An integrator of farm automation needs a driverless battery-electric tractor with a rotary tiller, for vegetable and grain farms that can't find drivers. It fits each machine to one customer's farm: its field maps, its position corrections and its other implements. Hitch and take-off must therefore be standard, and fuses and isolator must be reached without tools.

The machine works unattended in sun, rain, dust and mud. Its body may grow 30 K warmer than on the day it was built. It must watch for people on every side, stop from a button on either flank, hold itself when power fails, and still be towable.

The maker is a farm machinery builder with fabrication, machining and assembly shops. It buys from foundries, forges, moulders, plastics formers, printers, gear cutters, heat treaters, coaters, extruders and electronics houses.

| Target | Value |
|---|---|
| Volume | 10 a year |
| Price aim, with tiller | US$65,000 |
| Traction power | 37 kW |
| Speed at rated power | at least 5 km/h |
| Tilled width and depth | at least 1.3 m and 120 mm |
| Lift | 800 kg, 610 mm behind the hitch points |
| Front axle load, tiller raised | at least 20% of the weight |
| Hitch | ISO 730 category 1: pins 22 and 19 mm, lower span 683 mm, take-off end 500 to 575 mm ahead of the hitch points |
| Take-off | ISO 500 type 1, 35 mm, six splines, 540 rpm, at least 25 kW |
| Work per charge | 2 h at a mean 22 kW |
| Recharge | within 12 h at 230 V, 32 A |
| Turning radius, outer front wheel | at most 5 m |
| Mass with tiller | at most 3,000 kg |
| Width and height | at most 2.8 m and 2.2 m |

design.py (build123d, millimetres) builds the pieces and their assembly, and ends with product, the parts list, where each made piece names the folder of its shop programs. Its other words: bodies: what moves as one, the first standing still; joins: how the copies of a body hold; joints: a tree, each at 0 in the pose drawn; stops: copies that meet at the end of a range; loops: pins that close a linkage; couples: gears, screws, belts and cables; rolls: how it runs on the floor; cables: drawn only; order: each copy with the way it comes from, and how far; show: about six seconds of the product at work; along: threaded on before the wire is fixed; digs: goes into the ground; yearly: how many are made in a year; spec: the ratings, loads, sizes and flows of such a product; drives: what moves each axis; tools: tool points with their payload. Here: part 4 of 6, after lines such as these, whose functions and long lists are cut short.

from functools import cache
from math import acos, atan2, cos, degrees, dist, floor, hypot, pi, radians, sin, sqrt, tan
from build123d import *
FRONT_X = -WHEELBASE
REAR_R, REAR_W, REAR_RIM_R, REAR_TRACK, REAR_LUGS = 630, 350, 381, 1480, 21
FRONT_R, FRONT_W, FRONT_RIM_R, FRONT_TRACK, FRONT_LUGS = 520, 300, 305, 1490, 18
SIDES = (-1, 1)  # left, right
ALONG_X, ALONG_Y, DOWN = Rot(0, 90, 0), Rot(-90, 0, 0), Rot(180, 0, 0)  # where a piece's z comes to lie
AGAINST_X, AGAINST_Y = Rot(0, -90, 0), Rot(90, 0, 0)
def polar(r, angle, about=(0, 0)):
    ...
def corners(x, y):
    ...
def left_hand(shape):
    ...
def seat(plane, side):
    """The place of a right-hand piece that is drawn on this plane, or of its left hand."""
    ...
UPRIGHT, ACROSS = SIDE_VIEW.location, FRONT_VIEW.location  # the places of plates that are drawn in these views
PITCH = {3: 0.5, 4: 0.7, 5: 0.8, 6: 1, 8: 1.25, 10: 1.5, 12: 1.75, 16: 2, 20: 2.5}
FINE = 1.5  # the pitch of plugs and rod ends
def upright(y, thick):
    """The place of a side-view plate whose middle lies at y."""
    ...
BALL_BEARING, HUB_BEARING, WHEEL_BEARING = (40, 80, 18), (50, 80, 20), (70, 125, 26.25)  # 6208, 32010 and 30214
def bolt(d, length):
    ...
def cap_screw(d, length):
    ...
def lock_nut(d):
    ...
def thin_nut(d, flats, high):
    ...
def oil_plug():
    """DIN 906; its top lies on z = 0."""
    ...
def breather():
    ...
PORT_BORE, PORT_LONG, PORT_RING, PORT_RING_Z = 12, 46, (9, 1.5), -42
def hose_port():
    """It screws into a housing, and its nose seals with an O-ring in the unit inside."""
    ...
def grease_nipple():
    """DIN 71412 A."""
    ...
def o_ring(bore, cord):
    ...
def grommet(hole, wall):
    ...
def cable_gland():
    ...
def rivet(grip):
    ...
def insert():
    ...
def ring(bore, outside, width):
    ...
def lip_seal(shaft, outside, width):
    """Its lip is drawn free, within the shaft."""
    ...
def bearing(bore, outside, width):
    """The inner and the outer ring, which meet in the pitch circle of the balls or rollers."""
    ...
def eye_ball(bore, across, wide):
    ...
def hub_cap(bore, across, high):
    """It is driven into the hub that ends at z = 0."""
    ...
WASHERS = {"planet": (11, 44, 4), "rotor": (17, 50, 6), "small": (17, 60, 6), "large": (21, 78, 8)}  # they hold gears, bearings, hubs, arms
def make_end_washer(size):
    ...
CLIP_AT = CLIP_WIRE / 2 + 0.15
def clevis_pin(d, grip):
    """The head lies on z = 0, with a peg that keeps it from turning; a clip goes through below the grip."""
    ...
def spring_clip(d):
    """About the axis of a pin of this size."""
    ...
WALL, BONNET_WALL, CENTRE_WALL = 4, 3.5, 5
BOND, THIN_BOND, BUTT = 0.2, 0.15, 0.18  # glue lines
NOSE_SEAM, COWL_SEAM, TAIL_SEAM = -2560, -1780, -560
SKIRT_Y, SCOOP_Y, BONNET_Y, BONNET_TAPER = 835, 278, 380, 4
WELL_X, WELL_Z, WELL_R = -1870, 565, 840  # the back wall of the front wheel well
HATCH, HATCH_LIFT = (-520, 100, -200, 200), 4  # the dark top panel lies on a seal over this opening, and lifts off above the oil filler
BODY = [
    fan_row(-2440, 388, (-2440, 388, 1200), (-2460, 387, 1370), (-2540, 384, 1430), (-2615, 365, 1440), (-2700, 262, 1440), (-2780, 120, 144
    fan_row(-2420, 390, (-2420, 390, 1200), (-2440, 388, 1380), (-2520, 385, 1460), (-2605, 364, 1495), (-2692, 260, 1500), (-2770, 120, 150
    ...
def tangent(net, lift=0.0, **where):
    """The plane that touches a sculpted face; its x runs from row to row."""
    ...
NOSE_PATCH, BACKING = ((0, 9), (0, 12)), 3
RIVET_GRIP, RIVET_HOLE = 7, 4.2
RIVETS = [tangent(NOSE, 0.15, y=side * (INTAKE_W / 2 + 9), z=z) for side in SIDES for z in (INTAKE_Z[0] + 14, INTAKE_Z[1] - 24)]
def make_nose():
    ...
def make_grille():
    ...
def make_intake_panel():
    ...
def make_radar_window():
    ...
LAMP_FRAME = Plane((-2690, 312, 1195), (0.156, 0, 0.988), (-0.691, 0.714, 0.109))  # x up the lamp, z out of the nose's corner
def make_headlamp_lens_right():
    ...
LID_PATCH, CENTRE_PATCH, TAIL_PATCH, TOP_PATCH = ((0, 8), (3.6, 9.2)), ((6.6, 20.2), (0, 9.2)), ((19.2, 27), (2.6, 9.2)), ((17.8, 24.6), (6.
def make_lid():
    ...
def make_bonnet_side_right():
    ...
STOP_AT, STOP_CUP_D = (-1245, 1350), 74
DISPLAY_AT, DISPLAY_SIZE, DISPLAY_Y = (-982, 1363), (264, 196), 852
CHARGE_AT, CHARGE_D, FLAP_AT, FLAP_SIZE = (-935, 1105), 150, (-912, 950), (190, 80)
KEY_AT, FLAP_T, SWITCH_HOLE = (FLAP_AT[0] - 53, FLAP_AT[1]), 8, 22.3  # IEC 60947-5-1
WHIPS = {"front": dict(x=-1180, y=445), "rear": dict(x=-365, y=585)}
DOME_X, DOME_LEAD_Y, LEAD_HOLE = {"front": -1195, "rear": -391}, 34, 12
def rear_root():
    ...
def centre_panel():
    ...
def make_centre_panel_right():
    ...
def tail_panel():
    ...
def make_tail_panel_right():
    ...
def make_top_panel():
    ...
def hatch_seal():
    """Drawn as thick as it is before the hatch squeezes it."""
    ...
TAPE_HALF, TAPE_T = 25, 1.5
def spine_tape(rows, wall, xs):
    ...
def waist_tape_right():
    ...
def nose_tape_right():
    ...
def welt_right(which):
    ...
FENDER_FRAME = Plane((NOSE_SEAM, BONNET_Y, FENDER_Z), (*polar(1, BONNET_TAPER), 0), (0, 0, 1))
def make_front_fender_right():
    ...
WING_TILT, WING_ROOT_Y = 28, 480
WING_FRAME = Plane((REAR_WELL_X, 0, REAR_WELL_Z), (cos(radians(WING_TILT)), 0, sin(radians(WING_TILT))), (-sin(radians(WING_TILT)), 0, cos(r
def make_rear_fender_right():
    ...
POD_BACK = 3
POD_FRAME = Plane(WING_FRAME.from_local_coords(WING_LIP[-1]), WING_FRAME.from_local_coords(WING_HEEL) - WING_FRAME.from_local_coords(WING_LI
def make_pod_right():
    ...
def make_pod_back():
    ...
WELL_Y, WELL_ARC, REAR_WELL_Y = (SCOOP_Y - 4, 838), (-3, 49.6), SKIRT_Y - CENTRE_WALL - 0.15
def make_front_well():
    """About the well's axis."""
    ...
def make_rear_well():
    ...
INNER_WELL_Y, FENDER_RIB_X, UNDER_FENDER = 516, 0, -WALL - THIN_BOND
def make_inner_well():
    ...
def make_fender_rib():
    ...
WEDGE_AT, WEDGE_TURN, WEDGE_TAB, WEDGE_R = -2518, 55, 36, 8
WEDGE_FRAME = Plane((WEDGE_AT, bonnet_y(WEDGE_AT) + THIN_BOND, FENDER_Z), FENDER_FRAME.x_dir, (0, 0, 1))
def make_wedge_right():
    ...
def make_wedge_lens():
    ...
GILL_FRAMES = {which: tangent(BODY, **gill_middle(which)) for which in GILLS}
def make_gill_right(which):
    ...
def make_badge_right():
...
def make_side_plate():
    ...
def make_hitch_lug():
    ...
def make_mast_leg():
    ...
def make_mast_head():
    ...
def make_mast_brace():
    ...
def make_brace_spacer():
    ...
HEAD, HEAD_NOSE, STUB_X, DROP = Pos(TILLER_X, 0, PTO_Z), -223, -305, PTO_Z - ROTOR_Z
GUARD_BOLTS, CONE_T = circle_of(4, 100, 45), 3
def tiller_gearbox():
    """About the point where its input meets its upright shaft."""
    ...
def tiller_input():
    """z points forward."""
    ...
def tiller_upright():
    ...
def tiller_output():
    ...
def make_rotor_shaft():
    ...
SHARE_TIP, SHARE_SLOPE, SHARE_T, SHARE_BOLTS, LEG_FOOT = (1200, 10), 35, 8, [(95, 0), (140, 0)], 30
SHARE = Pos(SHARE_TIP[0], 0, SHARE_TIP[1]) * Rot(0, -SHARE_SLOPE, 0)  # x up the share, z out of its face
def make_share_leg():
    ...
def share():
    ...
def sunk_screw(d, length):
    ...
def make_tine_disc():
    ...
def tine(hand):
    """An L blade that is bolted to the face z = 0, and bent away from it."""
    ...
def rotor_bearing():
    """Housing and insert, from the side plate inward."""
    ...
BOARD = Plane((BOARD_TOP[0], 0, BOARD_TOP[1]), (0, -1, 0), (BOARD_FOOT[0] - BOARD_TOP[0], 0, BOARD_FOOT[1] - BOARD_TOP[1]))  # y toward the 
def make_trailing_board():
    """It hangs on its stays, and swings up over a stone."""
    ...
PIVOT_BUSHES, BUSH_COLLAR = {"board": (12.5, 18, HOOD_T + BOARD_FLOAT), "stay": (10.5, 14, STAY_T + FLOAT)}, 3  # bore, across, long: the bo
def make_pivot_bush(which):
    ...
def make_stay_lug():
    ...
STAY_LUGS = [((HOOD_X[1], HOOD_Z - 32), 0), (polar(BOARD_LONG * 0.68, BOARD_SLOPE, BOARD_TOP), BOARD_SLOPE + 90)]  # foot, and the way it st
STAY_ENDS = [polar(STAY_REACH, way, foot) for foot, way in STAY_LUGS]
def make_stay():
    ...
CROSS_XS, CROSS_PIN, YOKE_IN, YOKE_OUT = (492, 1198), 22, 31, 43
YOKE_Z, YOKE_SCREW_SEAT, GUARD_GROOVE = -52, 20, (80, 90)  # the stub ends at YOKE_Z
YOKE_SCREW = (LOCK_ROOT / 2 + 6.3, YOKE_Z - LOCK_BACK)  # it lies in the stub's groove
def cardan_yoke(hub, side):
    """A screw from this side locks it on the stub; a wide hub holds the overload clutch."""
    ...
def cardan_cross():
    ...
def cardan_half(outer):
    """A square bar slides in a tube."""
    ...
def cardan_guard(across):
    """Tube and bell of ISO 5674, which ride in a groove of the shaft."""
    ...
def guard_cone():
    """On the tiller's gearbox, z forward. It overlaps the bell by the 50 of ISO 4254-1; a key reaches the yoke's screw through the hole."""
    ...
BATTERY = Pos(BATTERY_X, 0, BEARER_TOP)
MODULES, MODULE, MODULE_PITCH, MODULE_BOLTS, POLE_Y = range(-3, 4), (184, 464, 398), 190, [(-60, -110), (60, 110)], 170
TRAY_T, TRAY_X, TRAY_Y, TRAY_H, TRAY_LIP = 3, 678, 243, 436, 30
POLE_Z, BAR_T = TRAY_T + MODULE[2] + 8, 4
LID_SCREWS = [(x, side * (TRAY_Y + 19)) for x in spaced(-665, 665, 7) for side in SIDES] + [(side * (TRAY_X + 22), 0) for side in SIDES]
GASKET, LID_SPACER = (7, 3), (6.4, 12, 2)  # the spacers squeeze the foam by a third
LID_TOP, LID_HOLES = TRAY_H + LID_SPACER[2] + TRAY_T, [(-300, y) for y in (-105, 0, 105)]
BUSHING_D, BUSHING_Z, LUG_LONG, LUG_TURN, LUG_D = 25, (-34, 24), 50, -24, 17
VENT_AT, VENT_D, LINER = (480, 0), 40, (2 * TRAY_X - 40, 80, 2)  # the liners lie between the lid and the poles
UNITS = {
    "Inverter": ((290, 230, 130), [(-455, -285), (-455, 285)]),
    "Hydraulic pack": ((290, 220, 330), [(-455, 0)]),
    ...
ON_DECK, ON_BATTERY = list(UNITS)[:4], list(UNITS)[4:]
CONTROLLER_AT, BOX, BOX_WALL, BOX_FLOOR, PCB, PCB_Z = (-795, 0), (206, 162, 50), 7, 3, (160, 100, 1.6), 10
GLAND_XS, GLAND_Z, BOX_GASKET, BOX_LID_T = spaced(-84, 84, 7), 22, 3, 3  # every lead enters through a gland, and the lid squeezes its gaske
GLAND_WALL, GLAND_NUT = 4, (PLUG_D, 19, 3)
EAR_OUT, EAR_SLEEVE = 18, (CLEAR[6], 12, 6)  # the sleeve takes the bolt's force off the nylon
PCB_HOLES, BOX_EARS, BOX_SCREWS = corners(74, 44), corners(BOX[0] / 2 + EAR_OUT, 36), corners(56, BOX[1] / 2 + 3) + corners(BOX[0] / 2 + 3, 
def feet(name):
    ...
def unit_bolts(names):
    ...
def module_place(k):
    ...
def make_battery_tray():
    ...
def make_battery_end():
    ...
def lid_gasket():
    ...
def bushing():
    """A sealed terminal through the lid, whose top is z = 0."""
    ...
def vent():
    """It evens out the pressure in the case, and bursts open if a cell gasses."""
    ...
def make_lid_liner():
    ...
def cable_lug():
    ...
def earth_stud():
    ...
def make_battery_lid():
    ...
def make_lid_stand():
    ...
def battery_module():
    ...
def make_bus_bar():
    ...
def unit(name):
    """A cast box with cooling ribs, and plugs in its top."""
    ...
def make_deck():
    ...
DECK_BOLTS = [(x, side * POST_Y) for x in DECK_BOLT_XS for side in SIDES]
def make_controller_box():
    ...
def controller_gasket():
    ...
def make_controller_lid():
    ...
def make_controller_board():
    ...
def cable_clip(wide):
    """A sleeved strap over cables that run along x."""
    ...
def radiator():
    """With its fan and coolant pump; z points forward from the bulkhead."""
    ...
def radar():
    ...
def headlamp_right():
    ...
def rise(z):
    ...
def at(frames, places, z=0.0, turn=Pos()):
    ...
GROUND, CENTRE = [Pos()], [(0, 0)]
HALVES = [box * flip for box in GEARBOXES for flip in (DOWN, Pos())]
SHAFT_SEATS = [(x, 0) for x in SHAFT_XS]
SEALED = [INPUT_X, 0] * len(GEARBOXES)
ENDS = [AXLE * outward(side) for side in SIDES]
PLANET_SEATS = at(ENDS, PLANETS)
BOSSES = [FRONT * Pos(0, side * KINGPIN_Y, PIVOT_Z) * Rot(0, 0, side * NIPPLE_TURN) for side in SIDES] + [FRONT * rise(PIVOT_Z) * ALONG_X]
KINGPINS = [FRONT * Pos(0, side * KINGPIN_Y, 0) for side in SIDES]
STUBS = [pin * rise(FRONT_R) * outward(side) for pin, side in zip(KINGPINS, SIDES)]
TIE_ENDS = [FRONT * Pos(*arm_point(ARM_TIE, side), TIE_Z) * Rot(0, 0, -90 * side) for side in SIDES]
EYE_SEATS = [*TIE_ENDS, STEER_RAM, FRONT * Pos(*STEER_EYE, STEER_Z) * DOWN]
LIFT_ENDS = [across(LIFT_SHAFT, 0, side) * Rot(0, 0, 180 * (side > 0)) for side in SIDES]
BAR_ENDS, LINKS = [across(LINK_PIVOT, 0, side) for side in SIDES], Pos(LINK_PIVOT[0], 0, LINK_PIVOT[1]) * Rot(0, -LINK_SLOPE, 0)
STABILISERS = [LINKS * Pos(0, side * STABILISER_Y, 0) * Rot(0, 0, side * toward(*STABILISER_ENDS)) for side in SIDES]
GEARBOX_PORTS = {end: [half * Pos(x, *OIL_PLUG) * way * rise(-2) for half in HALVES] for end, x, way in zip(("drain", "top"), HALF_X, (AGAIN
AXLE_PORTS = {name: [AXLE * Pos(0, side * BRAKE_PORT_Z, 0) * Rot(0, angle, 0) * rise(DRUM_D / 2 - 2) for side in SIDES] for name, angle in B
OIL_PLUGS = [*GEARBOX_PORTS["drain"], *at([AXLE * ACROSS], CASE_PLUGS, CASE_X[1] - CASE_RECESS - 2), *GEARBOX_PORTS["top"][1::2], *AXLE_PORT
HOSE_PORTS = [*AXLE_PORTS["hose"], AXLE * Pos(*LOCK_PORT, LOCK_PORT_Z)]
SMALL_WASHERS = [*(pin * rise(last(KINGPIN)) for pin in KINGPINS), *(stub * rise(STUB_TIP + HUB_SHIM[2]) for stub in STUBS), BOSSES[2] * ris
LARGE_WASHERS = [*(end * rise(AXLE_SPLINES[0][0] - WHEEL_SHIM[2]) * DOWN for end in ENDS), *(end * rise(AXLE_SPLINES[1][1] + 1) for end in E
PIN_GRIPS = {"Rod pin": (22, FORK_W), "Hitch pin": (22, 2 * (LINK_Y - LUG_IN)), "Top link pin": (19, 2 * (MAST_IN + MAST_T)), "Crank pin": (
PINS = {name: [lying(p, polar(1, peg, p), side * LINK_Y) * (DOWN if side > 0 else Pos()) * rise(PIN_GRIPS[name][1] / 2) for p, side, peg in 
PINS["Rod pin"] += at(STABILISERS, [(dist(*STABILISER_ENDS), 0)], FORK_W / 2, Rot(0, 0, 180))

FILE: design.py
CLIPS = {name: [place * rise(-PIN_GRIPS[name][1] - CLIP_AT) * Rot(0, 0, 90) for place in PINS[name]] for name in PINS}
CLIPS["Rod pin"][-1] *= Rot(0, 0, 180)  # both stabilisers take their clips from outside
ROTOR = (TILLER_X, ROTOR_Z)
ROTOR_ENDS = [across(ROTOR, 0, side) for side in SIDES]
BOARD_HINGES = [across(BOARD_PIVOT, side * FRAME_Y, -side) for side in SIDES]
STAY_PINS = [across(p, side * (STAY_Y + END_T / 2), side) for side in SIDES for p in STAY_ENDS]
GUARD_CONE = HEAD * AGAINST_X * rise(-HEAD_NOSE)
DISCS = [across(ROTOR, side * y) * Rot(0, 0, 22.5 * k + 45 * (side > 0)) for side in SIDES for k, y in enumerate(DISC_YS)]
TINES = {hand: [disc * Rot(0, 0, turn + 90 * (hand < 0)) * rise(hand * TINE_DISC_T / 2) for disc in DISCS for turn in (0, 180)] for hand in SIDES}
TINE_SEATS = at(TINES[-1], TINE_BOLTS, -TINE_T, DOWN) + at(TINES[1], TINE_BOLTS, TINE_T)
CROSSES = [Plane((x, 0, PTO_Z), (0, 0, 1), (way, 0, 0)).location for x, way in zip(CROSS_XS, (1, -1))]
DECK, BATTERY_LID = rise(DECK_Z), BATTERY * rise(LID_TOP - TRAY_T)
UNIT_PLACES = {name: at([DECK * rise(DECK_T) if name in ON_DECK else BATTERY * rise(LID_TOP)], UNITS[name][1]) for name in UNITS}
CONTROLLER = DECK * Pos(*CONTROLLER_AT, DECK_T)
GLANDS = [CONTROLLER * across((x, GLAND_Z), side * BOX[1] / 2, side) for side in SIDES for x in GLAND_XS]
BARS = [BATTERY * Pos(k * MODULE_PITCH, POLE_Y * (-1) ** k, POLE_Z) for k in MODULES[:-1]]
LUGS = [BATTERY * Pos(k * MODULE_PITCH, -side * POLE_Y, POLE_Z) * Rot(0, 0, LUG_TURN + 180 * (side > 0)) for k, side in zip((MODULES[0], MODULES[-1]), SIDES)]
BUSHINGS = at([BATTERY], LID_HOLES, LID_TOP)
EARTH_STUDS = [BATTERY * Pos(TRAY_X + SHEET, BATTERY_BOLT_Y, 160) * ALONG_X, DECK * Pos(-850, DECK_Y - 22, DECK_T), *(across((x, 750), RAIL_Y + FRAME_T / 2) for x in (-1020, -850))]
BATTERY_FEET = [(BATTERY_X + x, y) for x, y in corners(BEARER_PITCH, BATTERY_BOLT_Y)]
STUDS = [Pos(x, side * STUD_Y, STUD_ZS[which]) for which, x in STUD_XS.items() for side in SIDES]
COOLER = Plane((BULKHEAD_X - SHEET, 0, FAN_Z), (0, 1, 0), (-1, 0, 0)).location
RADAR_SEATS = [  # nose, left, right, tail: where each stands, and its heading
    ((RAIL_X[0] - FRAME_T, 0, RADAR_AT), 180),
    *(((OUTRIGGER_X, side * SIDE_RADAR_Y, RAIL_Z[1] - RADAR_STEM[1]), side * 90) for side in SIDES),
    ((HITCH_PLATE_END + FRAME_T, PLATE_OUT - RADAR_STEM[0], REAR_RADAR_Z), 0),
]
RADARS = [Pos(point) * Rot(0, 0, heading - 90) * ALONG_Y for point, heading in RADAR_SEATS]
RADAR_PLATES = [place * Rot(0, 0, turn) * rise(-FRAME_T) for place, turn in zip(RADARS[1:], (0, 0, 180))]
WHIP_SEATS = [seat(tangent(BODY, 0.1, **where), side) for where in WHIPS.values() for side in SIDES]
STOPS = [across(STOP_AT, side * STOP_FLOOR_Y, side) for side in SIDES]
KEY, VENT = across(KEY_AT, SKIRT_Y + THIN_BOND + FLAP_T), BATTERY * Pos(*VENT_AT, LID_TOP)
# Two trunks of cables run along the battery's lid and on over the bridges, which stand as high
TRUNK_Y, TRUNK_Z, WELL_LANE_Z, REAR_LANE_X = 180, BEARER_TOP + LID_TOP, 1240, -200
SKIRT_CLIP_Y, TAIL_CLIP = 660, (240, 1075)  # they hold the radars' leads
BRIDGES = [Pos(x, 0, TRUNK_Z) * Rot(0, 0, turn) for x, turn in zip(HOOP_XS.values(), (180, 0))]
WIDE_CLIPS = {  # what they are fixed to, and where
    "Battery lid-1": [Pos(x, side * TRUNK_Y, TRUNK_Z) for side in SIDES for x in (-1800, -1530, -1260)],
    "Cable bridge-1": at(BRIDGES[:1], [(BRIDGE[0] / 2, y) for y in (335, TRUNK_Y, -60, -TRUNK_Y)]),
    "Cable bridge-2": at(BRIDGES[1:], [(BRIDGE[0] / 2, y) for y in (-130, 0, 130)]),
    "Frame web-2": [Pos(-1180, 60, RAIL_Z[1]) * DOWN],
}
NARROW_CLIPS = {
    "Battery tray-1": [across((x, z), side * TRAY_Y, side) for side in SIDES for z, xs in zip(FLANK_LANE_ZS, ((-2200, -1700, -1200), (-2380,))) for x in xs],
    **{f"Hitch plate-{k}": [across((REAR_LANE_X, 900), side * PLATE_OUT, side) * Rot(0, 0, 90)] + [across(TAIL_CLIP, PLATE_OUT)] * (side > 0) for k, side in enumerate(SIDES, 1)},
    **{f"Inner well-{k}": [across((x, WELL_LANE_Z), side * (INNER_WELL_Y - 0.1), -side) for x in (-480, 0)] for k, side in enumerate(SIDES, 1)},
    "Outrigger-1": [Pos(OUTRIGGER_X, side * SKIRT_CLIP_Y, BEARER_TOP) * Rot(0, 0, 90) for side in SIDES],
}

if __name__ == "__main__":
    ball_inner, ball_outer = bearing(*BALL_BEARING)
    hub_cone, hub_cup = bearing(*HUB_BEARING)
    roller_inner, roller_outer = bearing(*WHEEL_BEARING)
    thrust_washer = ring(KINGPIN_D + 0.1, THRUST[1], THRUST[2] / 2)
    steer_barrel, steer_rod = steering_cylinder()
    lift_barrel, lift_ram = lift_cylinder()
    rotor_housing, rotor_insert = rotor_bearing()
    copies = lambda piece, places: [place * piece for place in places]
    assembly = Compound(children=[
        # shell
        make_nose(),  # Nose-1
        make_grille(),  # Grille-1
        make_intake_panel(),  # Intake panel-1
        *copies(rivet(RIVET_GRIP), [plane.location for plane in RIVETS]),  # Intake rivet
        make_radar_window(),  # Radar window-1
        seat(LAMP_FRAME, -1) * left_hand(make_headlamp_lens_right()),  # Headlamp lens left-1
        seat(LAMP_FRAME, 1) * make_headlamp_lens_right(),  # Headlamp lens right-1
        make_lid(),  # Lid-1
        make_lid_foot("front"),  # Front lid foot-1
        make_lid_foot("rear"),  # Rear lid foot-1
        make_lid_foot("hatch"),  # Hatch foot-1
        *copies(stud_socket(), STUDS),  # Stud socket
        left_hand(make_bonnet_side_right()),  # Bonnet side left-1
        make_bonnet_side_right(),  # Bonnet side right-1
        left_hand(centre_panel()),  # Centre panel left-1
        make_centre_panel_right(),  # Centre panel right-1
        left_hand(tail_panel()),  # Tail panel left-1
        make_tail_panel_right(),  # Tail panel right-1
        make_top_panel(),  # Top panel-1
        hatch_seal(),  # Hatch seal-1
        spine_tape(CENTRE_PATCH[0], CENTRE_WALL, (COWL_SEAM + 5, TAIL_SEAM - TAPE_HALF - 2)),  # Spine tape-1
        spine_tape(TAIL_PATCH[0], WALL, (HATCH[1] + 5, 700)),  # Tail tape-1
        left_hand(waist_tape_right()),  # Waist tape left-1
        waist_tape_right(),  # Waist tape right-1
        left_hand(nose_tape_right()),  # Nose tape left-1
        nose_tape_right(),  # Nose tape right-1
        left_hand(welt_right("front")),  # Front welt left-1
        welt_right("front"),  # Front welt right-1
        left_hand(welt_right("rear")),  # Rear welt left-1
        welt_right("rear"),  # Rear welt right-1
        seat(FENDER_FRAME, -1) * left_hand(make_front_fender_right()),  # Front fender left-1
        seat(FENDER_FRAME, 1) * make_front_fender_right(),  # Front fender right-1
        seat(WING_FRAME, -1) * left_hand(make_rear_fender_right()),  # Rear fender left-1
        seat(WING_FRAME, 1) * make_rear_fender_right(),  # Rear fender right-1
        seat(POD_FRAME, -1) * rise(POD_BACK) * left_hand(make_pod_right()),  # Pod left-1
        seat(POD_FRAME, 1) * rise(POD_BACK) * make_pod_right(),  # Pod right-1
        *copies(make_pod_back(), [seat(POD_FRAME, -1) * rise(POD_BACK) * DOWN, seat(POD_FRAME, 1)]),  # Pod back
        seat(POD_FRAME, -1) * rise(POD_BACK) * left_hand(pod_lamp_right()),  # Pod lamp left-1
        seat(POD_FRAME, 1) * rise(POD_BACK) * pod_lamp_right(),  # Pod lamp right-1
        *copies(make_front_well(), [Pos(WELL_X, y, WELL_Z) * UPRIGHT for y in (-WELL_Y[0], WELL_Y[1])]),  # Front well
        *copies(make_rear_well(), [Pos(rear_root()[0][0] - WALL - 1, y, 0) * ACROSS for y in (-REAR_WELL_Y, WING_ROOT_Y)]),  # Rear well
        *copies(make_inner_well(), [upright(side * (INNER_WELL_Y + WALL / 2), WALL) for side in SIDES]),  # Inner well
        *copies(make_fender_rib(), [Pos(FENDER_RIB_X, 0, 0) * Rot(0, 0, turn) * ACROSS * rise(-WALL / 2) for turn in (180, 0)]),  # Fender rib
        seat(WEDGE_FRAME, -1) * left_hand(make_wedge_right()),  # Wedge left-1
        seat(WEDGE_FRAME, 1) * make_wedge_right(),  # Wedge right-1
        *copies(make_wedge_lens(), [seat(WEDGE_FRAME, side) * Rot(0, 0, side * WEDGE_TURN) * upright(side * (WALL + BACKING / 2), BACKING) for side in SIDES]),  # Wedge lens
        seat(GILL_FRAMES["front"], -1) * left_hand(make_gill_right("front")),  # Front gill left-1
        seat(GILL_FRAMES["front"], 1) * make_gill_right("front"),  # Front gill right-1
        seat(GILL_FRAMES["middle"], -1) * left_hand(make_gill_right("middle")),  # Middle gill left-1
        seat(GILL_FRAMES["middle"], 1) * make_gill_right("middle"),  # Middle gill right-1
        seat(GILL_FRAMES["rear"], -1) * left_hand(make_gill_right("rear")),  # Rear gill left-1
        seat(GILL_FRAMES["rear"], 1) * make_gill_right("rear"),  # Rear gill right-1
        left_hand(make_badge_right()),  # Badge left-1
        make_badge_right(),  # Badge right-1
        left_hand(make_rib_right("inner")),  # Inner rib left-1
        make_rib_right("inner"),  # Inner rib right-1
        left_hand(make_rib_right("outer")),  # Outer rib left-1
        make_rib_right("outer"),  # Outer rib right-1
        make_louvre("front"),  # Front louvre-1
        make_louvre("middle"),  # Middle louvre-1
        make_louvre("rear"),  # Rear louvre-1
        across(FLAP_AT, -SKIRT_Y - THIN_BOND, -1) * make_flap(),  # Flap-1
        across(FLAP_AT, SKIRT_Y + THIN_BOND) * make_flap(keyed=True),  # Key flap-1
        KEY * key_switch(),  # Key switch-1
        KEY * rise(-FLAP_T) * DOWN * ring(22, 30, 6),  # Key switch nut-1
        make_charge_ring(),  # Charge ring-1
        across(CHARGE_AT, INLET_Y) * charge_inlet(),  # Charging inlet-1
        make_display_housing(),  # Display housing-1
        across(DISPLAY_AT, DISPLAY_Y - SCREEN_T - 6) * display(),  # Display-1
        left_hand(make_stop_cup_right()),  # Stop cup left-1
        make_stop_cup_right(),  # Stop cup right-1
        *copies(stop_button(), STOPS),  # Emergency stop button
        *copies(ring(22, 30, 6), at(STOPS, CENTRE, -3, DOWN)),  # Stop button nut
        *copies(whip_mount(), WHIP_SEATS),  # Antenna mount
        *copies(whip(), [Pos((place * rise(WHIP_BALL)).position) for place in WHIP_SEATS]),  # Whip antenna
        make_plinth("front"),  # Front plinth-1
        make_plinth("rear"),  # Rear plinth-1
        *copies(dome(), [Pos(x, 0, dome_z(which)) for which, x in DOME_X.items()]),  # Satellite antenna
        tail_lamp("work"),  # Work lamp-1
        tail_lamp("brake"),  # Tail lamp-1
        make_saddle("front"),  # Front saddle-1
        left_hand(make_saddle("rear")),  # Rear saddle left-1
        make_saddle("rear"),  # Rear saddle right-1
        *copies(make_shell_bracket(), BRACKETS),  # Shell bracket
        *copies(shell_mount(), [Pos(p) for p in BRACKET_BOLTS]),  # Shell mount
        *copies(cap_screw(8, 12), [Pos(p) * rise(-SHEET) * DOWN for p in BRACKET_BOLTS]),  # Shell bolt
        # wheels
        *copies(tyre(REAR_R, REAR_W, REAR_RIM_R, REAR_LUGS), [across((0, REAR_R), side * REAR_TRACK / 2) for side in SIDES]),  # Rear tyre
        *copies(rear_wheel(), at(ENDS, CENTRE, REAR_TRACK / 2)),  # Rear wheel
        *copies(bolt(16, 30), at(ENDS, REAR_BOLTS, HUB_PLATE_Z[1] + DISC_T)),  # Rear wheel bolt
        *copies(tyre(FRONT_R, FRONT_W, FRONT_RIM_R, FRONT_LUGS), [across((FRONT_X, FRONT_R), side * FRONT_TRACK / 2) for side in SIDES]),  # Front tyre
        *copies(front_wheel(), at(STUBS, CENTRE, FRONT_TRACK / 2 - KINGPIN_Y)),  # Front wheel
        *copies(bolt(16, 60), at(STUBS, FRONT_STUDS, HUB_FACE - HUB_FLANGE, DOWN)),  # Front wheel bolt
        *copies(thin_nut(16, 24, 14.8), at(STUBS, FRONT_STUDS, HUB_FACE + DISC_T)),  # Front wheel nut
        # frame
        *copies(make_rail(), [upright(side * RAIL_Y, FRAME_T) for side in SIDES]),  # Rail
        *copies(make_hitch_plate(), [upright(side * (RAIL_Y - FRAME_T), FRAME_T) for side in SIDES]),  # Hitch plate
        Pos(RAIL_X[0] - FRAME_T, 0, 0) * ACROSS * make_front_plate(),  # Front plate-1
        *copies(make_radar_plate(), RADAR_PLATES),  # Radar plate
        *copies(make_pivot_cheek(), [FRONT * Pos(x, 0, 0) * ACROSS for x in (-PIVOT_GRIP / 2, PIVOT_GRIP / 2 - CHEEK_T)]),  # Pivot cheek
        *copies(make_battery_bearer(), [Pos(BATTERY_X + k * BEARER_PITCH, 0, BEARER_TOP - BEARER[1] / 2) * ALONG_Y for k in (-1, 0, 1)]),  # Battery bearer
        Pos(OUTRIGGER_X, 0, BEARER_TOP - BEARER[1] / 2) * ALONG_Y * make_outrigger(),  # Outrigger-1
        *copies(make_frame_web(), [*(Pos(BATTERY_X + k * BEARER_PITCH / 2, 0, RAIL_Z[1]) for k in SIDES), Pos(BATTERY_X + 1.5 * BEARER_PITCH, 0, RAIL_Z[0] - SHEET)]),  # Frame web
        *copies(make_deck_post(), [Pos(x, side * POST_Y, POST_FOOT + POST_LONG / 2) for side in SIDES for x in POST_XS]),  # Deck post
        *copies(make_deck_bearer(), [Pos(DECK_BEARER_X[0], side * POST_Y, DECK_Z - DECK_BAR[1] / 2) * ACROSS for side in SIDES]),  # Deck bearer
        across(TOP_TUBE_AT, 0) * make_top_link_tube(),  # Top link tube-1
        *copies(make_top_link_lug(), [upright(side * (MAST_IN + FRAME_T / 2), FRAME_T) for side in SIDES]),  # Top link lug
        across(LINK_PIVOT, 0) * make_link_bar(),  # Link bar-1
        make_bulkhead(),  # Bulkhead-1
        *copies(ball_stud(), STUDS),  # Ball stud
        *copies(lock_nut(6), at(STUDS, CENTRE, -SHEET, DOWN)),  # Stud nut
        *copies(grommet(LANE_HOLE, SHEET), at([ACROSS], LANES, BULKHEAD_X - SHEET)),  # Bulkhead grommet
        ACROSS * Pos(*RADAR_LEAD, RAIL_X[0] - FRAME_T) * grommet(RADAR_HOLE, FRAME_T),  # Radar grommet-1
        *copies(earth_stud(), EARTH_STUDS),  # Earth stud
        make_pto_shield(),  # PTO shield-1
        *copies(bolt(8, 12), [across(p, side * (PLATE_IN - SHIELD_T), -side) for side in SIDES for p in SHIELD_BOLTS]),  # Shield bolt
        # gearboxes and motors
        *copies(make_gear_case_half(), HALVES),  # Gear case half
        *copies(ball_inner, at(HALVES, SHAFT_SEATS, BEARING_Z)),  # Gear bearing inner ring
        *copies(ball_outer, at(HALVES, SHAFT_SEATS, BEARING_Z)),  # Gear bearing outer ring
        *copies(make_input_shaft(), at(GEARBOXES, SHAFT_SEATS[2:])),  # Input shaft
        *copies(make_layshaft(), at(GEARBOXES, SHAFT_SEATS[1:2])),  # Layshaft
        *copies(make_lay_gear(), at(GEARBOXES, SHAFT_SEATS[1:2])),  # Lay gear
        *copies(make_output_shaft(), GEARBOXES),  # Output shaft
        *copies(make_output_gear(), GEARBOXES),  # Output gear
        *copies(lip_seal(*SEAL), [half * Pos(x, 0, SEAL_Z) for half, x in zip(HALVES, SEALED)]),  # Gearbox seal
        *copies(ring(0, *SEAL[1:]), [half * Pos(x, 0, SEAL_Z) for half, sealed in zip(HALVES, SEALED) for x in SHAFT_XS if x != sealed]),  # Bore cap
        *copies(ring(0, *DOWEL), at(GEARBOXES, CASE_DOWELS, -DOWEL[1] / 2) + at([AXLE * ACROSS], CARRIER_DOWELS, CASE_X[0] - DOWEL[1] / 2)),  # Case dowel
        *copies(oil_plug(), OIL_PLUGS),  # Oil plug
        *copies(breather(), GEARBOX_PORTS["top"][::2] + AXLE_PORTS["breather"]),  # Breather
        TRACTION_BOX * Pos(INPUT_X, 0, 0) * motor_case("traction"),  # Traction motor stator-1
        TRACTION_BOX * Pos(INPUT_X, 0, 0) * motor_rotor("traction"),  # Traction motor rotor-1
        PTO_BOX * Pos(INPUT_X, 0, 0) * motor_case("PTO"),  # PTO motor stator-1
        PTO_BOX * Pos(INPUT_X, 0, 0) * motor_rotor("PTO"),  # PTO motor rotor-1
        *copies(cap_screw(12, 170), at(GEARBOXES, MOTOR_BOLTS, HALF_DEEP)),  # Motor bolt
        *copies(cap_screw(12, 190), at(HALVES[:1], MOUNT_BOLTS, HALF_DEEP)),  # Traction gearbox bolt
        *copies(cap_screw(12, 170), at(HALVES[3:], MOUNT_BOLTS, HALF_DEEP)),  # PTO gearbox bolt
        # rear axle
        AXLE * make_centre_case(),  # Centre case-1
        AXLE * differential_carrier(),  # Differential carrier-1
        TRACTION_BOX * differential_pinion(),  # Bevel pinion-1
        ENDS[1] * differential_crown(),  # Crown wheel-1
        *copies(side_gear(), ENDS),  # Side gear
        *copies(make_case_shim(), at(ENDS, CENTRE, CASE_Y)),  # Case shim
        *copies(make_brake_housing(), ENDS),  # Brake housing
        *copies(o_ring(*O_RING), at(ENDS, CENTRE, sum(GROOVE_Z) / 2)),  # Pilot O-ring
        *copies(hose_port(), HOSE_PORTS[:2]),  # Brake port
        HOSE_PORTS[2] * hose_port(),  # Lock port-1
        *copies(o_ring(*PORT_RING), at(HOSE_PORTS, CENTRE, PORT_RING_Z)),  # Port O-ring
        *copies(brake_body(), ENDS),  # Brake body
        *copies(brake_discs(), ENDS),  # Brake discs

        *copies(cap_screw(10, 65), at(ENDS, BRAKE_SCREWS, BRAKE_FLOOR + BRAKE_T)),  # Brake screw
        *copies(make_sun_shaft(), ENDS),  # Sun shaft
        *copies(make_ring_gear(), ENDS),  # Ring gear
        *copies(make_planet_gear(), [place * Rot(0, 0, 180 / PLANET_TEETH) for place in PLANET_SEATS]),  # Planet gear
        *copies(ring(*PLANET_BUSH), at(PLANET_SEATS, CENTRE, PLANET_Z[0])),  # Planet bush
        *copies(make_planet_pin(), PLANET_SEATS),  # Planet pin
        *copies(ring(*PLANET_THRUST), at(PLANET_SEATS, CENTRE, CARRIER_Z[0], DOWN) + at(PLANET_SEATS, CENTRE, PIN_FOOT)),  # Planet thrust washer
        *copies(make_end_washer("planet"), at(PLANET_SEATS, CENTRE, PIN_FOOT, DOWN)),  # Planet end washer
        *copies(bolt(10, 20), at(PLANET_SEATS, CENTRE, PIN_FOOT - WASHERS["planet"][2], DOWN)),  # Planet end bolt, thread lock
        *copies(make_planet_carrier(), ENDS),  # Planet carrier
        *copies(make_trumpet(), ENDS),  # Trumpet
        *copies(cap_screw(12, 190), at(ENDS, TRUMPET_BOLTS, TRUMPET_FLANGE)),  # Trumpet bolt
        *copies(roller_inner, [end * rise(z) for end in ENDS for z in WHEEL_BEARING_Z]),  # Wheel bearing cone
        *copies(roller_outer, [end * rise(z) for end in ENDS for z in WHEEL_BEARING_Z]),  # Wheel bearing cup
        *copies(lip_seal(*AXLE_SEAL), at(ENDS, CENTRE, COLLAR_Z + 2)),  # Axle seal
        *copies(make_wheel_shaft(), ENDS),  # Wheel shaft
        *copies(ring(*WHEEL_SHIM), at(ENDS, CENTRE, AXLE_SPLINES[0][0], DOWN)),  # Wheel shim
        *copies(make_rear_hub(), ENDS),  # Rear hub
        *copies(make_hub_plate(), at(ENDS, CENTRE, HUB_PLATE_Z[0])),  # Hub plate
        *copies(bolt(16, 45), at(ENDS, REAR_STUDS, HUB_PLATE_Z[1])),  # Hub bolt
        *copies(hub_cap(HUB_RECESS, 104, 14), at(ENDS, CENTRE, HUB_END)),  # Rear hub cap
        *copies(make_end_washer("large"), LARGE_WASHERS),  # Large end washer
        *copies(bolt(20, 40), at(LARGE_WASHERS, CENTRE, WASHERS["large"][2])),  # Large end bolt, thread lock
        # front axle
        *copies(make_beam_web(), [FRONT * Pos(x, 0, PIVOT_Z) * ACROSS for x in (-BEAM_HALF, BEAM_HALF - BEAM_T)]),  # Beam web
        *copies(make_beam_flange(), [FRONT * rise(PIVOT_Z + z) for z in (-BEAM_HALF, BEAM_HALF - BEAM_T)]),  # Beam flange
        *copies(make_kingpin_boss(), BOSSES[:2]),  # Kingpin boss
        *copies(lip_seal(*KINGPIN_SEAL), at(BOSSES[:2], CENTRE, SKIRT_END)),  # Kingpin seal
        *copies(grease_nipple(), at(BOSSES[:2], [(BOSS_D / 2, 0)], 0, ALONG_X)),  # Grease nipple
        BOSSES[2] * make_axle_boss(),  # Axle boss-1
        *copies(ring(*BUSH), [boss * rise(z) for boss in BOSSES for z in (-BOSS_HALF, BOSS_HALF - BUSH[2])]),  # Axle bush
        BOSSES[2] * rise(-PIVOT_GRIP / 2) * make_pivot_pin(),  # Pivot pin-1
        FRONT * rise(LUG_Z) * make_steering_lug(),  # Steering lug-1
        FRONT * Pos(*STEER_ANCHOR, 0) * make_steering_post(),  # Steering post-1
        *copies(make_kingpin(), KINGPINS),  # Kingpin
        *copies(make_stub_axle(), STUBS),  # Stub axle
        *copies(make_steering_arm(), [pin * rise(ARM_TOP - ARM_T) * Rot(0, 0, -side * ARM_TURN) for pin, side in zip(KINGPINS, SIDES)]),  # Steering arm
        *copies(thrust_washer, at(KINGPINS, CENTRE, BUTT_TOP)),  # Thrust bearing shaft washer
        *copies(thrust_washer, at(KINGPINS, CENTRE, BUTT_TOP + THRUST[2] / 2)),  # Thrust bearing housing washer
        *copies(make_front_hub(), STUBS),  # Front hub
        *copies(hub_cone, [stub * rise(z) for stub in STUBS for z in HUB_BEARINGS]),  # Hub bearing cone
        *copies(hub_cup, [stub * rise(z) for stub in STUBS for z in HUB_BEARINGS]),  # Hub bearing cup
        *copies(ring(*HUB_SHIM), at(STUBS, CENTRE, STUB_TIP)),  # Hub shim
        *copies(lip_seal(*HUB_SEAL), at(STUBS, CENTRE, HUB_BEARINGS[0] - HUB_SEAL[2] - 1)),  # Hub seal
        *copies(hub_cap(HUB_BEARING[1], 104, 47), at(STUBS, CENTRE, last(FRONT_HUB))),  # Hub cap
        *copies(make_end_washer("small"), SMALL_WASHERS),  # Small end washer
        *copies(bolt(16, 30), at(SMALL_WASHERS, CENTRE, WASHERS["small"][2])),  # Small end bolt, thread lock
        FRONT * across((arm_point(ARM_TIE, 1)[0], TIE_Z), 0) * make_tie_rod(),  # Tie rod-1
        *copies(rod_end(), TIE_ENDS),  # Rod end
        *copies(thin_nut(20, 30, 10), [end * Pos(ROD_END_REACH, 0, 0) * AGAINST_X for end in TIE_ENDS]),  # Tie rod nut
        *copies(eye_ball(20.1, EYE_BALL, 2 * BALL_HALF), EYE_SEATS[:2]),  # Rod end ball
        *copies(eye_ball(20.1, EYE_BALL, 2 * BALL_HALF), EYE_SEATS[2:]),  # Steering cylinder ball
        *copies(bolt(20, 45), at(EYE_SEATS, CENTRE, -BALL_HALF, DOWN)),  # Steering bolt
        STEER_RAM * steer_barrel,  # Steering cylinder barrel-1
        STEER_RAM * steer_rod,  # Steering cylinder rod-1
        # linkage
        lying(LIFT_SHAFT, ROD_HEAD) * make_lift_shaft(),  # Lift shaft-1
        *copies(make_lift_crank(), [lying(LIFT_SHAFT, CRANK_PIN, side * (RAM_EYE_W / 2 + LINK_T / 2 + FLOAT) + LINK_T / 2) for side in SIDES]),  # Lift crank
        *copies(make_lift_arm(), [lying(LIFT_SHAFT, ROD_HEAD, side * LINK_Y + LINK_T / 2) for side in SIDES]),  # Lift arm
        *copies(make_lift_tube(), at(LIFT_ENDS, CENTRE, LIFT_SHOULDER + LIFT_BALL[2])),  # Lift tube
        *copies(make_lift_flange(), LIFT_ENDS),  # Lift flange
        *copies(eye_ball(*LIFT_BALL), at(LIFT_ENDS, CENTRE, LIFT_BEARING_Y)),  # Lift bearing inner ring
        *copies(lift_bearing_ring(), at(LIFT_ENDS, CENTRE, LIFT_BEARING_Y)),  # Lift bearing outer ring
        *copies(bolt(20, 50), at(LIFT_ENDS, LIFT_BOLTS, PLATE_OUT + FLANGE_T)),  # Lift flange bolt
        *copies(lock_nut(20), at(LIFT_ENDS, LIFT_BOLTS, PLATE_IN, DOWN)),  # Lift flange nut
        across(RAM_PIVOT, -PLATE_OUT) * make_ram_pin(),  # Ram pin-1
        *copies(make_ram_spacer(), [across(RAM_PIVOT, side * (RAM_FOOT_W / 2 + 0.5), side) for side in SIDES]),  # Ram spacer
        lying(RAM_PIVOT, CRANK_PIN) * lift_barrel,  # Lift cylinder barrel-1
        lying(RAM_PIVOT, CRANK_PIN) * lift_ram,  # Lift cylinder rod-1
        *copies(make_lower_link(), [lying(LINK_PIVOT, HITCH_POINT, side * LINK_Y + LINK_T / 2) for side in SIDES]),  # Lower link
        *copies(ball_end(), [lying(LINK_PIVOT, HITCH_POINT, side * LINK_Y) * Pos(LINK_LONG, 0, 0) for side in SIDES]),  # Ball end
        *copies(link_eye(), [lying(LINK_PIVOT, HITCH_POINT, side * LINK_Y) for side in SIDES]),  # Link eye
        *copies(eye_ball(*LINK_BALL), at(BAR_ENDS, CENTRE, LINK_Y)),  # Link ball
        *copies(make_link_spacer(), at(BAR_ENDS, CENTRE, LINK_Y + BALL_W / 2)),  # Link spacer
        *copies(make_stabiliser_lug(), [LINKS * Pos(STABILISER_PIN[0], side * STABILISER_ENDS[1][1], -LINK_T / 2) * Rot(0, 0, 90 - 90 * side) for side in SIDES]),  # Stabiliser lug
        *copies(stabiliser(), STABILISERS),  # Stabiliser
        *copies(eye_ball(*LINK_BALL), at(BAR_ENDS, CENTRE, STABILISER_Y)),  # Stabiliser ball
        *copies(lift_rod(), [lying(ROD_HEAD, ROD_FOOT, side * LINK_Y) for side in SIDES]),  # Lift rod
        lying(TOP_PIVOT, MAST_POINT) * top_link(),  # Top link-1
        *copies(clevis_pin(*PIN_GRIPS["Rod pin"]), PINS["Rod pin"]),  # Rod pin
        *copies(clevis_pin(*PIN_GRIPS["Hitch pin"]), PINS["Hitch pin"]),  # Hitch pin
        *copies(clevis_pin(*PIN_GRIPS["Top link pin"]), PINS["Top link pin"]),  # Top link pin
        *copies(clevis_pin(*PIN_GRIPS["Crank pin"]), PINS["Crank pin"]),  # Crank pin
        *copies(spring_clip(22), CLIPS["Rod pin"] + CLIPS["Hitch pin"]),  # Link pin clip
        *copies(spring_clip(19), CLIPS["Top link pin"]),  # Top link pin clip
        *copies(spring_clip(30), CLIPS["Crank pin"]),  # Crank pin clip
        # tiller
        *copies(make_tiller_beam(), [across((TILLER_X + side * BEAM_PITCH / 2, HOOD_Z - TILLER_BEAM[1] / 2), 0) for side in SIDES]),  # Tiller beam
        rise(HOOD_Z) * make_hood(),  # Hood-1
        rise(HOOD_Z + HOOD_T) * make_gearbox_saddle(),  # Gearbox saddle-1
        *copies(make_end_plate(), [upright(side * (FRAME_Y + END_T / 2), END_T) for side in SIDES]),  # End plate
        *copies(make_side_plate(), [upright(side * (SIDE_Y + SIDE_T / 2), SIDE_T) for side in SIDES]),  # Side plate
        *copies(make_side_cheek(), [upright(side * (SIDE_Y + SIDE_T + GUARD_T / 2), GUARD_T) for side in SIDES]),  # Side cheek
        *copies(bolt(16, 45), [across(p, side * (SIDE_Y + SIDE_T + GUARD_T), side) for side in SIDES for p in CHEEK_BOLTS]),  # Cheek bolt
        *copies(lock_nut(16), [across(p, side * FRAME_Y, -side) for side in SIDES for p in CHEEK_BOLTS]),  # Cheek nut
        *copies(make_hitch_lug(), [upright(side * y, LUG_T) for side in SIDES for y in (LUG_IN + LUG_T / 2, 2 * LINK_Y - LUG_IN - LUG_T / 2)]),  # Hitch lug
        *copies(make_mast_leg(), [Pos(sum(MAST_X) / 2, 0, 0) * Rot(0, 0, turn) * ACROSS for turn in (180, 0)]),  # Mast leg
        *copies(make_mast_head(), [upright(side * (MAST_IN + MAST_T / 2), MAST_T) for side in SIDES]),  # Mast head
        *copies(make_mast_brace(), [lying(*BRACE_ENDS, side * (BRACE_Y - END_T / 2) + END_T / 2) for side in SIDES]),  # Mast brace
        across(BRACE_ENDS[0], -MAST_IN) * make_brace_spacer(),  # Brace spacer-1
        *copies(bolt(16, 110), [across(p, -BRACE_Y, -1) for p in BRACE_ENDS]),  # Brace bolt
        *copies(lock_nut(16), [across(p, BRACE_Y) for p in BRACE_ENDS]),  # Brace nut
        HEAD * tiller_gearbox(),  # Tiller gearbox case-1
        HEAD * AGAINST_X * tiller_input(),  # Tiller input shaft-1
        HEAD * tiller_upright(),  # Tiller upright shaft-1
        across(ROTOR, 0) * tiller_output(),  # Tiller output gear-1
        *copies(bolt(16, 50), at(GROUND, HEAD_BOLTS, HEAD_Z + 16)),  # Tiller gearbox bolt
        *copies(lock_nut(16), at(GROUND, HEAD_BOLTS, HOOD_Z, DOWN)),  # Tiller gearbox nut
        upright(0, LINK_T) * make_share_leg(),  # Share leg-1
        SHARE * share(),  # Share-1
        *copies(sunk_screw(10, 55), at([SHARE], SHARE_BOLTS, SHARE_T)),  # Share screw
        *copies(lock_nut(10), at([SHARE], SHARE_BOLTS, -LEG_FOOT, DOWN)),  # Share nut
        *copies(make_rotor_shaft(), ROTOR_ENDS),  # Rotor shaft
        *copies(make_end_washer("rotor"), at(ROTOR_ENDS, CENTRE, INSERT_Y)),  # Rotor end washer
        *copies(bolt(16, 30), at(ROTOR_ENDS, CENTRE, INSERT_Y + WASHERS["rotor"][2])),  # Rotor end bolt, thread lock
        *copies(make_tine_disc(), at(DISCS, CENTRE, -TINE_DISC_T / 2)),  # Tine disc
        *copies(tine(-1), TINES[-1]),  # Tine left
        *copies(tine(1), TINES[1]),  # Tine right
        *copies(bolt(12, 40), TINE_SEATS),  # Tine bolt
        *copies(lock_nut(12), at(TINE_SEATS, CENTRE, -TINE_T - TINE_DISC_T, DOWN)),  # Tine nut
        *copies(rotor_housing, [across(ROTOR, side * SIDE_Y, -side) for side in SIDES]),  # Rotor bearing housing
        *copies(rotor_insert, [across(ROTOR, side * INSERT_Y, -side) for side in SIDES]),  # Rotor bearing insert
        *copies(bolt(12, 25), at(ROTOR_ENDS, ROTOR_BOLTS, SIDE_Y + SIDE_T)),  # Rotor bearing bolt
        BOARD.location * make_trailing_board(),  # Trailing board-1
        *copies(make_pivot_bush("board"), BOARD_HINGES),  # Board bush
        *copies(bolt(12, 35), at(BOARD_HINGES, CENTRE, -END_T, DOWN)),  # Board bolt
        *copies(lock_nut(12), at(BOARD_HINGES, CENTRE, PIVOT_BUSHES["board"][2] + BUSH_COLLAR)),  # Board nut
        *copies(make_stay_lug(), [lying(foot, polar(1, way, foot), side * STAY_Y + END_T / 2) for foot, way in STAY_LUGS for side in SIDES]),  # Stay lug
        *copies(make_stay(), [lying(*STAY_ENDS, side * (STAY_Y + (END_T + STAY_T + FLOAT) / 2) + STAY_T / 2) for side in SIDES]),  # Stay
        *copies(make_pivot_bush("stay"), STAY_PINS),  # Stay bush
        *copies(bolt(10, 35), at(STAY_PINS, CENTRE, PIVOT_BUSHES["stay"][2] + BUSH_COLLAR)),  # Stay bolt
        *copies(lock_nut(10), at(STAY_PINS, CENTRE, -END_T, DOWN)),  # Stay nut
        CROSSES[0] * cardan_yoke(76, -1),  # Cardan yoke-1
        CROSSES[1] * cardan_yoke(110, 1),  # Cardan clutch yoke-1
        *copies(cardan_cross(), CROSSES),  # Cardan cross
        CROSSES[0] * cardan_half(True),  # Cardan outer tube-1
        CROSSES[1] * cardan_half(False),  # Cardan inner tube-1
        *copies(cap_screw(12, 50), [cross * Pos(side * YOKE_SCREW_SEAT, *YOKE_SCREW) * Rot(0, 90 * side, 0) for cross, side in zip(CROSSES, SIDES)]),  # Yoke screw
        CROSSES[0] * cardan_guard(84),  # Cardan outer guard-1
        CROSSES[1] * cardan_guard(78),  # Cardan inner guard-1
        GUARD_CONE * guard_cone(),  # Guard cone-1
        *copies(bolt(8, 16), at([GUARD_CONE], GUARD_BOLTS, CONE_T)),  # Guard cone bolt
        # battery and electrics
        BATTERY * make_battery_tray(),  # Battery tray-1
        *copies(make_battery_end(), [BATTERY * Rot(0, 0, turn) for turn in (180, 0)]),  # Battery end
        *copies(battery_module(), [BATTERY * module_place(k) for k in MODULES]),  # Battery module
        *copies(bolt(8, 16), at([BATTERY * module_place(k) for k in MODULES], MODULE_BOLTS, -TRAY_T, DOWN)),  # Module bolt
        *copies(make_bus_bar(), BARS),  # Bus bar
        *copies(cable_lug(), LUGS),  # Cable lug
        *copies(bolt(8, 16), at(BARS, [(0, 0), (MODULE_PITCH, 0)], BAR_T) + at(LUGS, CENTRE, BAR_T)),  # Pole bolt
        BATTERY * rise(TRAY_H) * lid_gasket(),  # Lid gasket-1
        *copies(ring(*LID_SPACER), at([BATTERY], LID_SCREWS, TRAY_H)),  # Lid spacer
        BATTERY_LID * make_battery_lid(),  # Battery lid-1
        *copies(bolt(6, 16), at([BATTERY_LID], LID_SCREWS, TRAY_T)),  # Battery lid bolt
        *copies(lock_nut(6), at([BATTERY], LID_SCREWS[:-2], TRAY_H - TRAY_T, DOWN) + at([BATTERY], LID_SCREWS[-2:], TRAY_H - SHEET, DOWN)),  # Battery lid nut
        *copies(bushing(), BUSHINGS),  # Lid terminal
        *copies(thin_nut(BUSHING_D, 30, 5), at(BUSHINGS, CENTRE, -TRAY_T, DOWN)),  # Terminal nut
        VENT * vent(),  # Battery vent-1
        VENT * rise(-TRAY_T) * DOWN * thin_nut(VENT_D, 46, 5),  # Vent nut-1
        *copies(make_lid_liner(), at([BATTERY_LID], [(0, side * POLE_Y) for side in SIDES], -LINER[2] - 0.1)),  # Lid liner
        Pos(STUD_XS["rear"], 0, BEARER_TOP + LID_TOP) * make_lid_stand(),  # Lid stand-1
        *copies(bolt(12, 25), at(GROUND, BATTERY_FEET, BEARER_TOP + SHEET)),  # Battery bolt
        *copies(lock_nut(12), at(GROUND, BATTERY_FEET, BEARER_TOP - BEARER[2], DOWN)),  # Battery nut
        *copies(unit("Disconnect unit"), UNIT_PLACES["Disconnect unit"]),  # Disconnect unit
        *copies(unit("Fuse box"), UNIT_PLACES["Fuse box"]),  # Fuse box
        *copies(unit("Navigation computer"), UNIT_PLACES["Navigation computer"]),  # Navigation computer
        *copies(bolt(6, 12), at([BATTERY_LID], unit_bolts(ON_BATTERY), 0, DOWN)),  # Lid unit bolt
        DECK * make_deck(),  # Deck-1
        *copies(make_hoop(), [DECK * Pos(x, 0, DECK_T) for x in HOOP_XS.values()]),  # Hoop
        *copies(make_cable_bridge(), at(BRIDGES, CENTRE, -BRIDGE[1])),  # Cable bridge
        rise(STUD_ZS["hatch"] - SHEET) * make_stud_plate(),  # Stud plate-1
        *copies(cable_clip(88), sum(WIDE_CLIPS.values(), [])),  # Wide cable clip
        *copies(cable_clip(26), sum(NARROW_CLIPS.values(), [])),  # Narrow cable clip
        *copies(bolt(8, 16), at([DECK], DECK_BOLTS, DECK_T)),  # Deck bolt
        *copies(unit("Inverter"), UNIT_PLACES["Inverter"]),  # Inverter
        *copies(unit("Hydraulic pack"), UNIT_PLACES["Hydraulic pack"]),  # Hydraulic pack
        *copies(unit("Charger"), UNIT_PLACES["Charger"]),  # Charger
        *copies(unit("Auxiliary battery"), UNIT_PLACES["Auxiliary battery"]),  # Auxiliary battery
        *copies(bolt(6, 12), at([DECK], unit_bolts(ON_DECK), 0, DOWN)),  # Deck unit bolt
        CONTROLLER * make_controller_box(),  # Controller box-1
        CONTROLLER * rise(PCB_Z) * make_controller_board(),  # Controller board-1
        CONTROLLER * rise(BOX[2]) * make_controller_lid(),  # Controller lid-1
        CONTROLLER * rise(BOX[2] - BOX_GASKET * 2 / 3) * controller_gasket(),  # Controller gasket-1
        *copies(cable_gland(), GLANDS),  # Cable gland
        *copies(thin_nut(*GLAND_NUT), at(GLANDS, CENTRE, -GLAND_WALL, DOWN * Rot(0, 0, 30))),  # Gland nut
        *copies(insert(), at([CONTROLLER], PCB_HOLES, PCB_Z) + at([CONTROLLER], BOX_SCREWS, BOX[2])),  # Insert
        *copies(cap_screw(3, 8), at([CONTROLLER], PCB_HOLES, PCB_Z + PCB[2]) + at([CONTROLLER], BOX_SCREWS, BOX[2] + BOX_LID_T)),  # Controller screw
        *copies(ring(*EAR_SLEEVE), at([CONTROLLER], BOX_EARS, 0)),  # Ear sleeve
        *copies(bolt(6, 20), at([CONTROLLER], BOX_EARS, EAR_SLEEVE[2])),  # Controller bolt
        *copies(lock_nut(6), at([CONTROLLER], BOX_EARS, -DECK_T, DOWN)),  # Controller nut
        COOLER * radiator(),  # Radiator-1
        left_hand(headlamp_right()),  # Headlamp left-1
        headlamp_right(),  # Headlamp right-1

        *copies(bolt(6, 16), at([COOLER], RADIATOR_BOLTS + [(side * y, FAN_Z - z) for y, z in LAMP_POSTS for side in SIDES], -SHEET, DOWN)),  # Bulkhead bolt
        *copies(radar(), RADARS),  # Radar
        *copies(bolt(6, 20), at(RADARS, RADAR_BOLTS, -FRAME_T, DOWN)),  # Radar bolt
    ])


# ---------------------------------------------------------------- the product
SILVER, NAVY, BLACK, RED, BRIGHT, OILED = "#c9ccd2 paint", "#2a3140 paint", "#1c1c1e paint", "#d5281e paint", "zinc steel", "steel"
STEEL, GEAR_STEEL, SHAFT_STEEL, IRON = "structural steel S355", "case-hardening steel 16MnCr5", "alloy steel 42CrMo4", "cast iron"
HANDS = ("left", "right")


def handed(*names):
    return [f"{name} {hand}" for name in names for hand in HANDS]


MADE = [
    ("ABS", SILVER, ["Nose", "Lid", "Pod back", *handed("Bonnet side", "Centre panel", "Tail panel", "Pod", "Wedge")]),
    ("ABS", NAVY, ["Top panel", "Radar window", "Front well", "Rear well", "Inner well", "Fender rib", *handed("Front fender", "Rear fender")]),
    ("ABS", "#1f86b4 paint", ["Grille"]),
    ("ABS", "#9a9da4 paint", ["Intake panel"]),
    ("ABS", "black plastic", ["Lid liner"]),
    ("acrylic", "clear", ["Wedge lens", *handed("Headlamp lens")]),
    ("PA12", SILVER, ["Flap", "Key flap", "Charge ring", "Display housing", "Front plinth", *handed("Badge", "Inner rib", "Outer rib", "Stop cup")]),
    ("PA12", NAVY, ["Front louvre", "Middle louvre", "Rear louvre", "Rear plinth"]),
    ("ABS", "#8fbfa4 paint", handed("Front gill", "Middle gill", "Rear gill")),
    ("PA12", "grey plastic", ["Front lid foot", "Rear lid foot", "Hatch foot", "Front saddle", *handed("Rear saddle"), "Controller box"]),
    (STEEL, BLACK, ["Rail", "Frame web", "Hitch plate", "Front plate", "Radar plate", "Pivot cheek", "Battery bearer", "Outrigger", "Deck post", "Deck bearer", "Top link tube", "Top link lug", "Link bar", "Bulkhead", "Hub plate", "Beam web", "Beam flange", "Axle boss", "Kingpin boss", "Steering lug", "Steering post", "Stub axle", "Steering arm", "Front hub", "Tie rod", "Lift crank", "Lift arm", "Lift tube", "Lift flange", "Lower link", "Stabiliser lug", "Link spacer", "Tine disc", "Rotor shaft", "Stay"]),
    ("mild steel S235", BLACK, ["Shell bracket", "Ram spacer", "Battery tray", "Battery end", "Battery lid", "Lid stand", "Deck", "Hoop", "Cable bridge", "Stud plate", "PTO shield"]),
    ("mild steel S235", BRIGHT, ["Brace spacer"]),
    ("steel DC01", OILED, ["Case shim"]),
    (STEEL, RED, ["Tiller beam", "Hood", "Gearbox saddle", "End plate", "Side plate", "Side cheek", "Hitch lug", "Mast leg", "Mast head", "Mast brace", "Trailing board", "Stay lug", "Share leg"]),
    (STEEL, BRIGHT, ["Planet end washer", "Rotor end washer", "Small end washer", "Large end washer", "Board bush", "Stay bush"]),
    (GEAR_STEEL, OILED, ["Input shaft", "Layshaft", "Lay gear", "Output shaft", "Output gear", "Sun shaft", "Planet gear", "Planet pin", "Kingpin"]),
    (SHAFT_STEEL, OILED, ["Ring gear", "Wheel shaft", "Pivot pin", "Ram pin"]),
    (SHAFT_STEEL, BLACK, ["Lift shaft"]),
    (IRON, BLACK, ["Gear case half", "Centre case", "Brake housing", "Trumpet"]),
    ("steel C45", OILED, ["Planet carrier"]),
    ("steel C45", "#5e3630 paint", ["Rear hub"]),
    ("copper", "tin", ["Bus bar"]),
    ("aluminium 5052-H32", "aluminium", ["Controller lid"]),
    ("FR4", "green plastic", ["Controller board"]),
]

FASTENERS = {
    "ISO4017 M6x12": ["Lid unit bolt", "Deck unit bolt"],
    "ISO4017 M6x16": ["Bulkhead bolt", "Battery lid bolt"],
    "ISO4017 M6x20": ["Radar bolt", "Controller bolt"],
    "ISO4017 M8x12": ["Shield bolt"],
    "ISO4017 M8x16": ["Module bolt", "Pole bolt", "Deck bolt", "Guard cone bolt"],
    "ISO4017 M10x20": ["Planet end bolt, thread lock"],
    "ISO4017 M10x35": ["Stay bolt"],
    "ISO4017 M12x25": ["Rotor bearing bolt", "Battery bolt"],
    "ISO4017 M12x35": ["Board bolt"],
    "ISO4017 M12x40": ["Tine bolt"],
    "ISO4017 M16x30": ["Rear wheel bolt", "Rotor end bolt, thread lock", "Small end bolt, thread lock"],
    "ISO4017 M16x45": ["Hub bolt", "Cheek bolt"],
    "ISO4017 M16x50": ["Tiller gearbox bolt"],
    "ISO4017 M16x60": ["Front wheel bolt"],
    "ISO4017 M16x110": ["Brace bolt"],
    "ISO4017 M20x40": ["Large end bolt, thread lock"],
    "ISO4017 M20x45": ["Steering bolt"],
    "ISO4017 M20x50": ["Lift flange bolt"],
    "ISO4762 M3x8": ["Controller screw"],
    "ISO4762 M8x12": ["Shell bolt"],
    "ISO4762 M10x65": ["Brake screw"],
    "ISO4762 M12x50": ["Yoke screw"],
    "ISO4762 M12x170": ["Motor bolt", "PTO gearbox bolt"],
    "ISO4762 M12x190": ["Traction gearbox bolt", "Trumpet bolt"],
    "ISO10642 M10x55": ["Share screw"],
    "ISO4032 M16": ["Front wheel nut"],
    "ISO7040 M6": ["Stud nut", "Battery lid nut", "Controller nut"],
    "ISO7040 M10": ["Stay nut", "Share nut"],
    "ISO7040 M12": ["Board nut", "Battery nut", "Tine nut"],
    "ISO7040 M16": ["Cheek nut", "Brace nut", "Tiller gearbox nut"],
    "ISO7040 M20": ["Lift flange nut"],
    "ISO4035 M20x1.5": ["Tie rod nut"],
    "ISO2338 10x24": ["Case dowel"],
    "INSERT M3x5": ["Insert"],
    "GLAND M16": ["Cable gland"],
    "RIVET 4x7": ["Intake rivet"],
}


def threads(d, places, start, end, male=False, plane=Plane.XY, fine=False):
    return [{"male": male, "d": d, "pitch": FINE if fine else PITCH[d], **{key: list(plane.from_local_coords((x, y, z))) for key, z in (("from", start), ("to", end))}} for x, y in places]


def bought(what, material, finish, parts, **words):
    """parts: the grams of each piece of the unit, and its threads if it has any."""
    return {name: {"bought": what, "material": material, "finish": finish, **words, **(dict(zip(("grams", "threads"), more)) if isinstance(more, tuple) else {"grams": more})} for name, more in parts.items()}


def housed(what, name, grams, finish="aluminium"):
    return bought(what, "aluminium", finish, {name: (grams, threads(6, feet(name), 0, 12))})
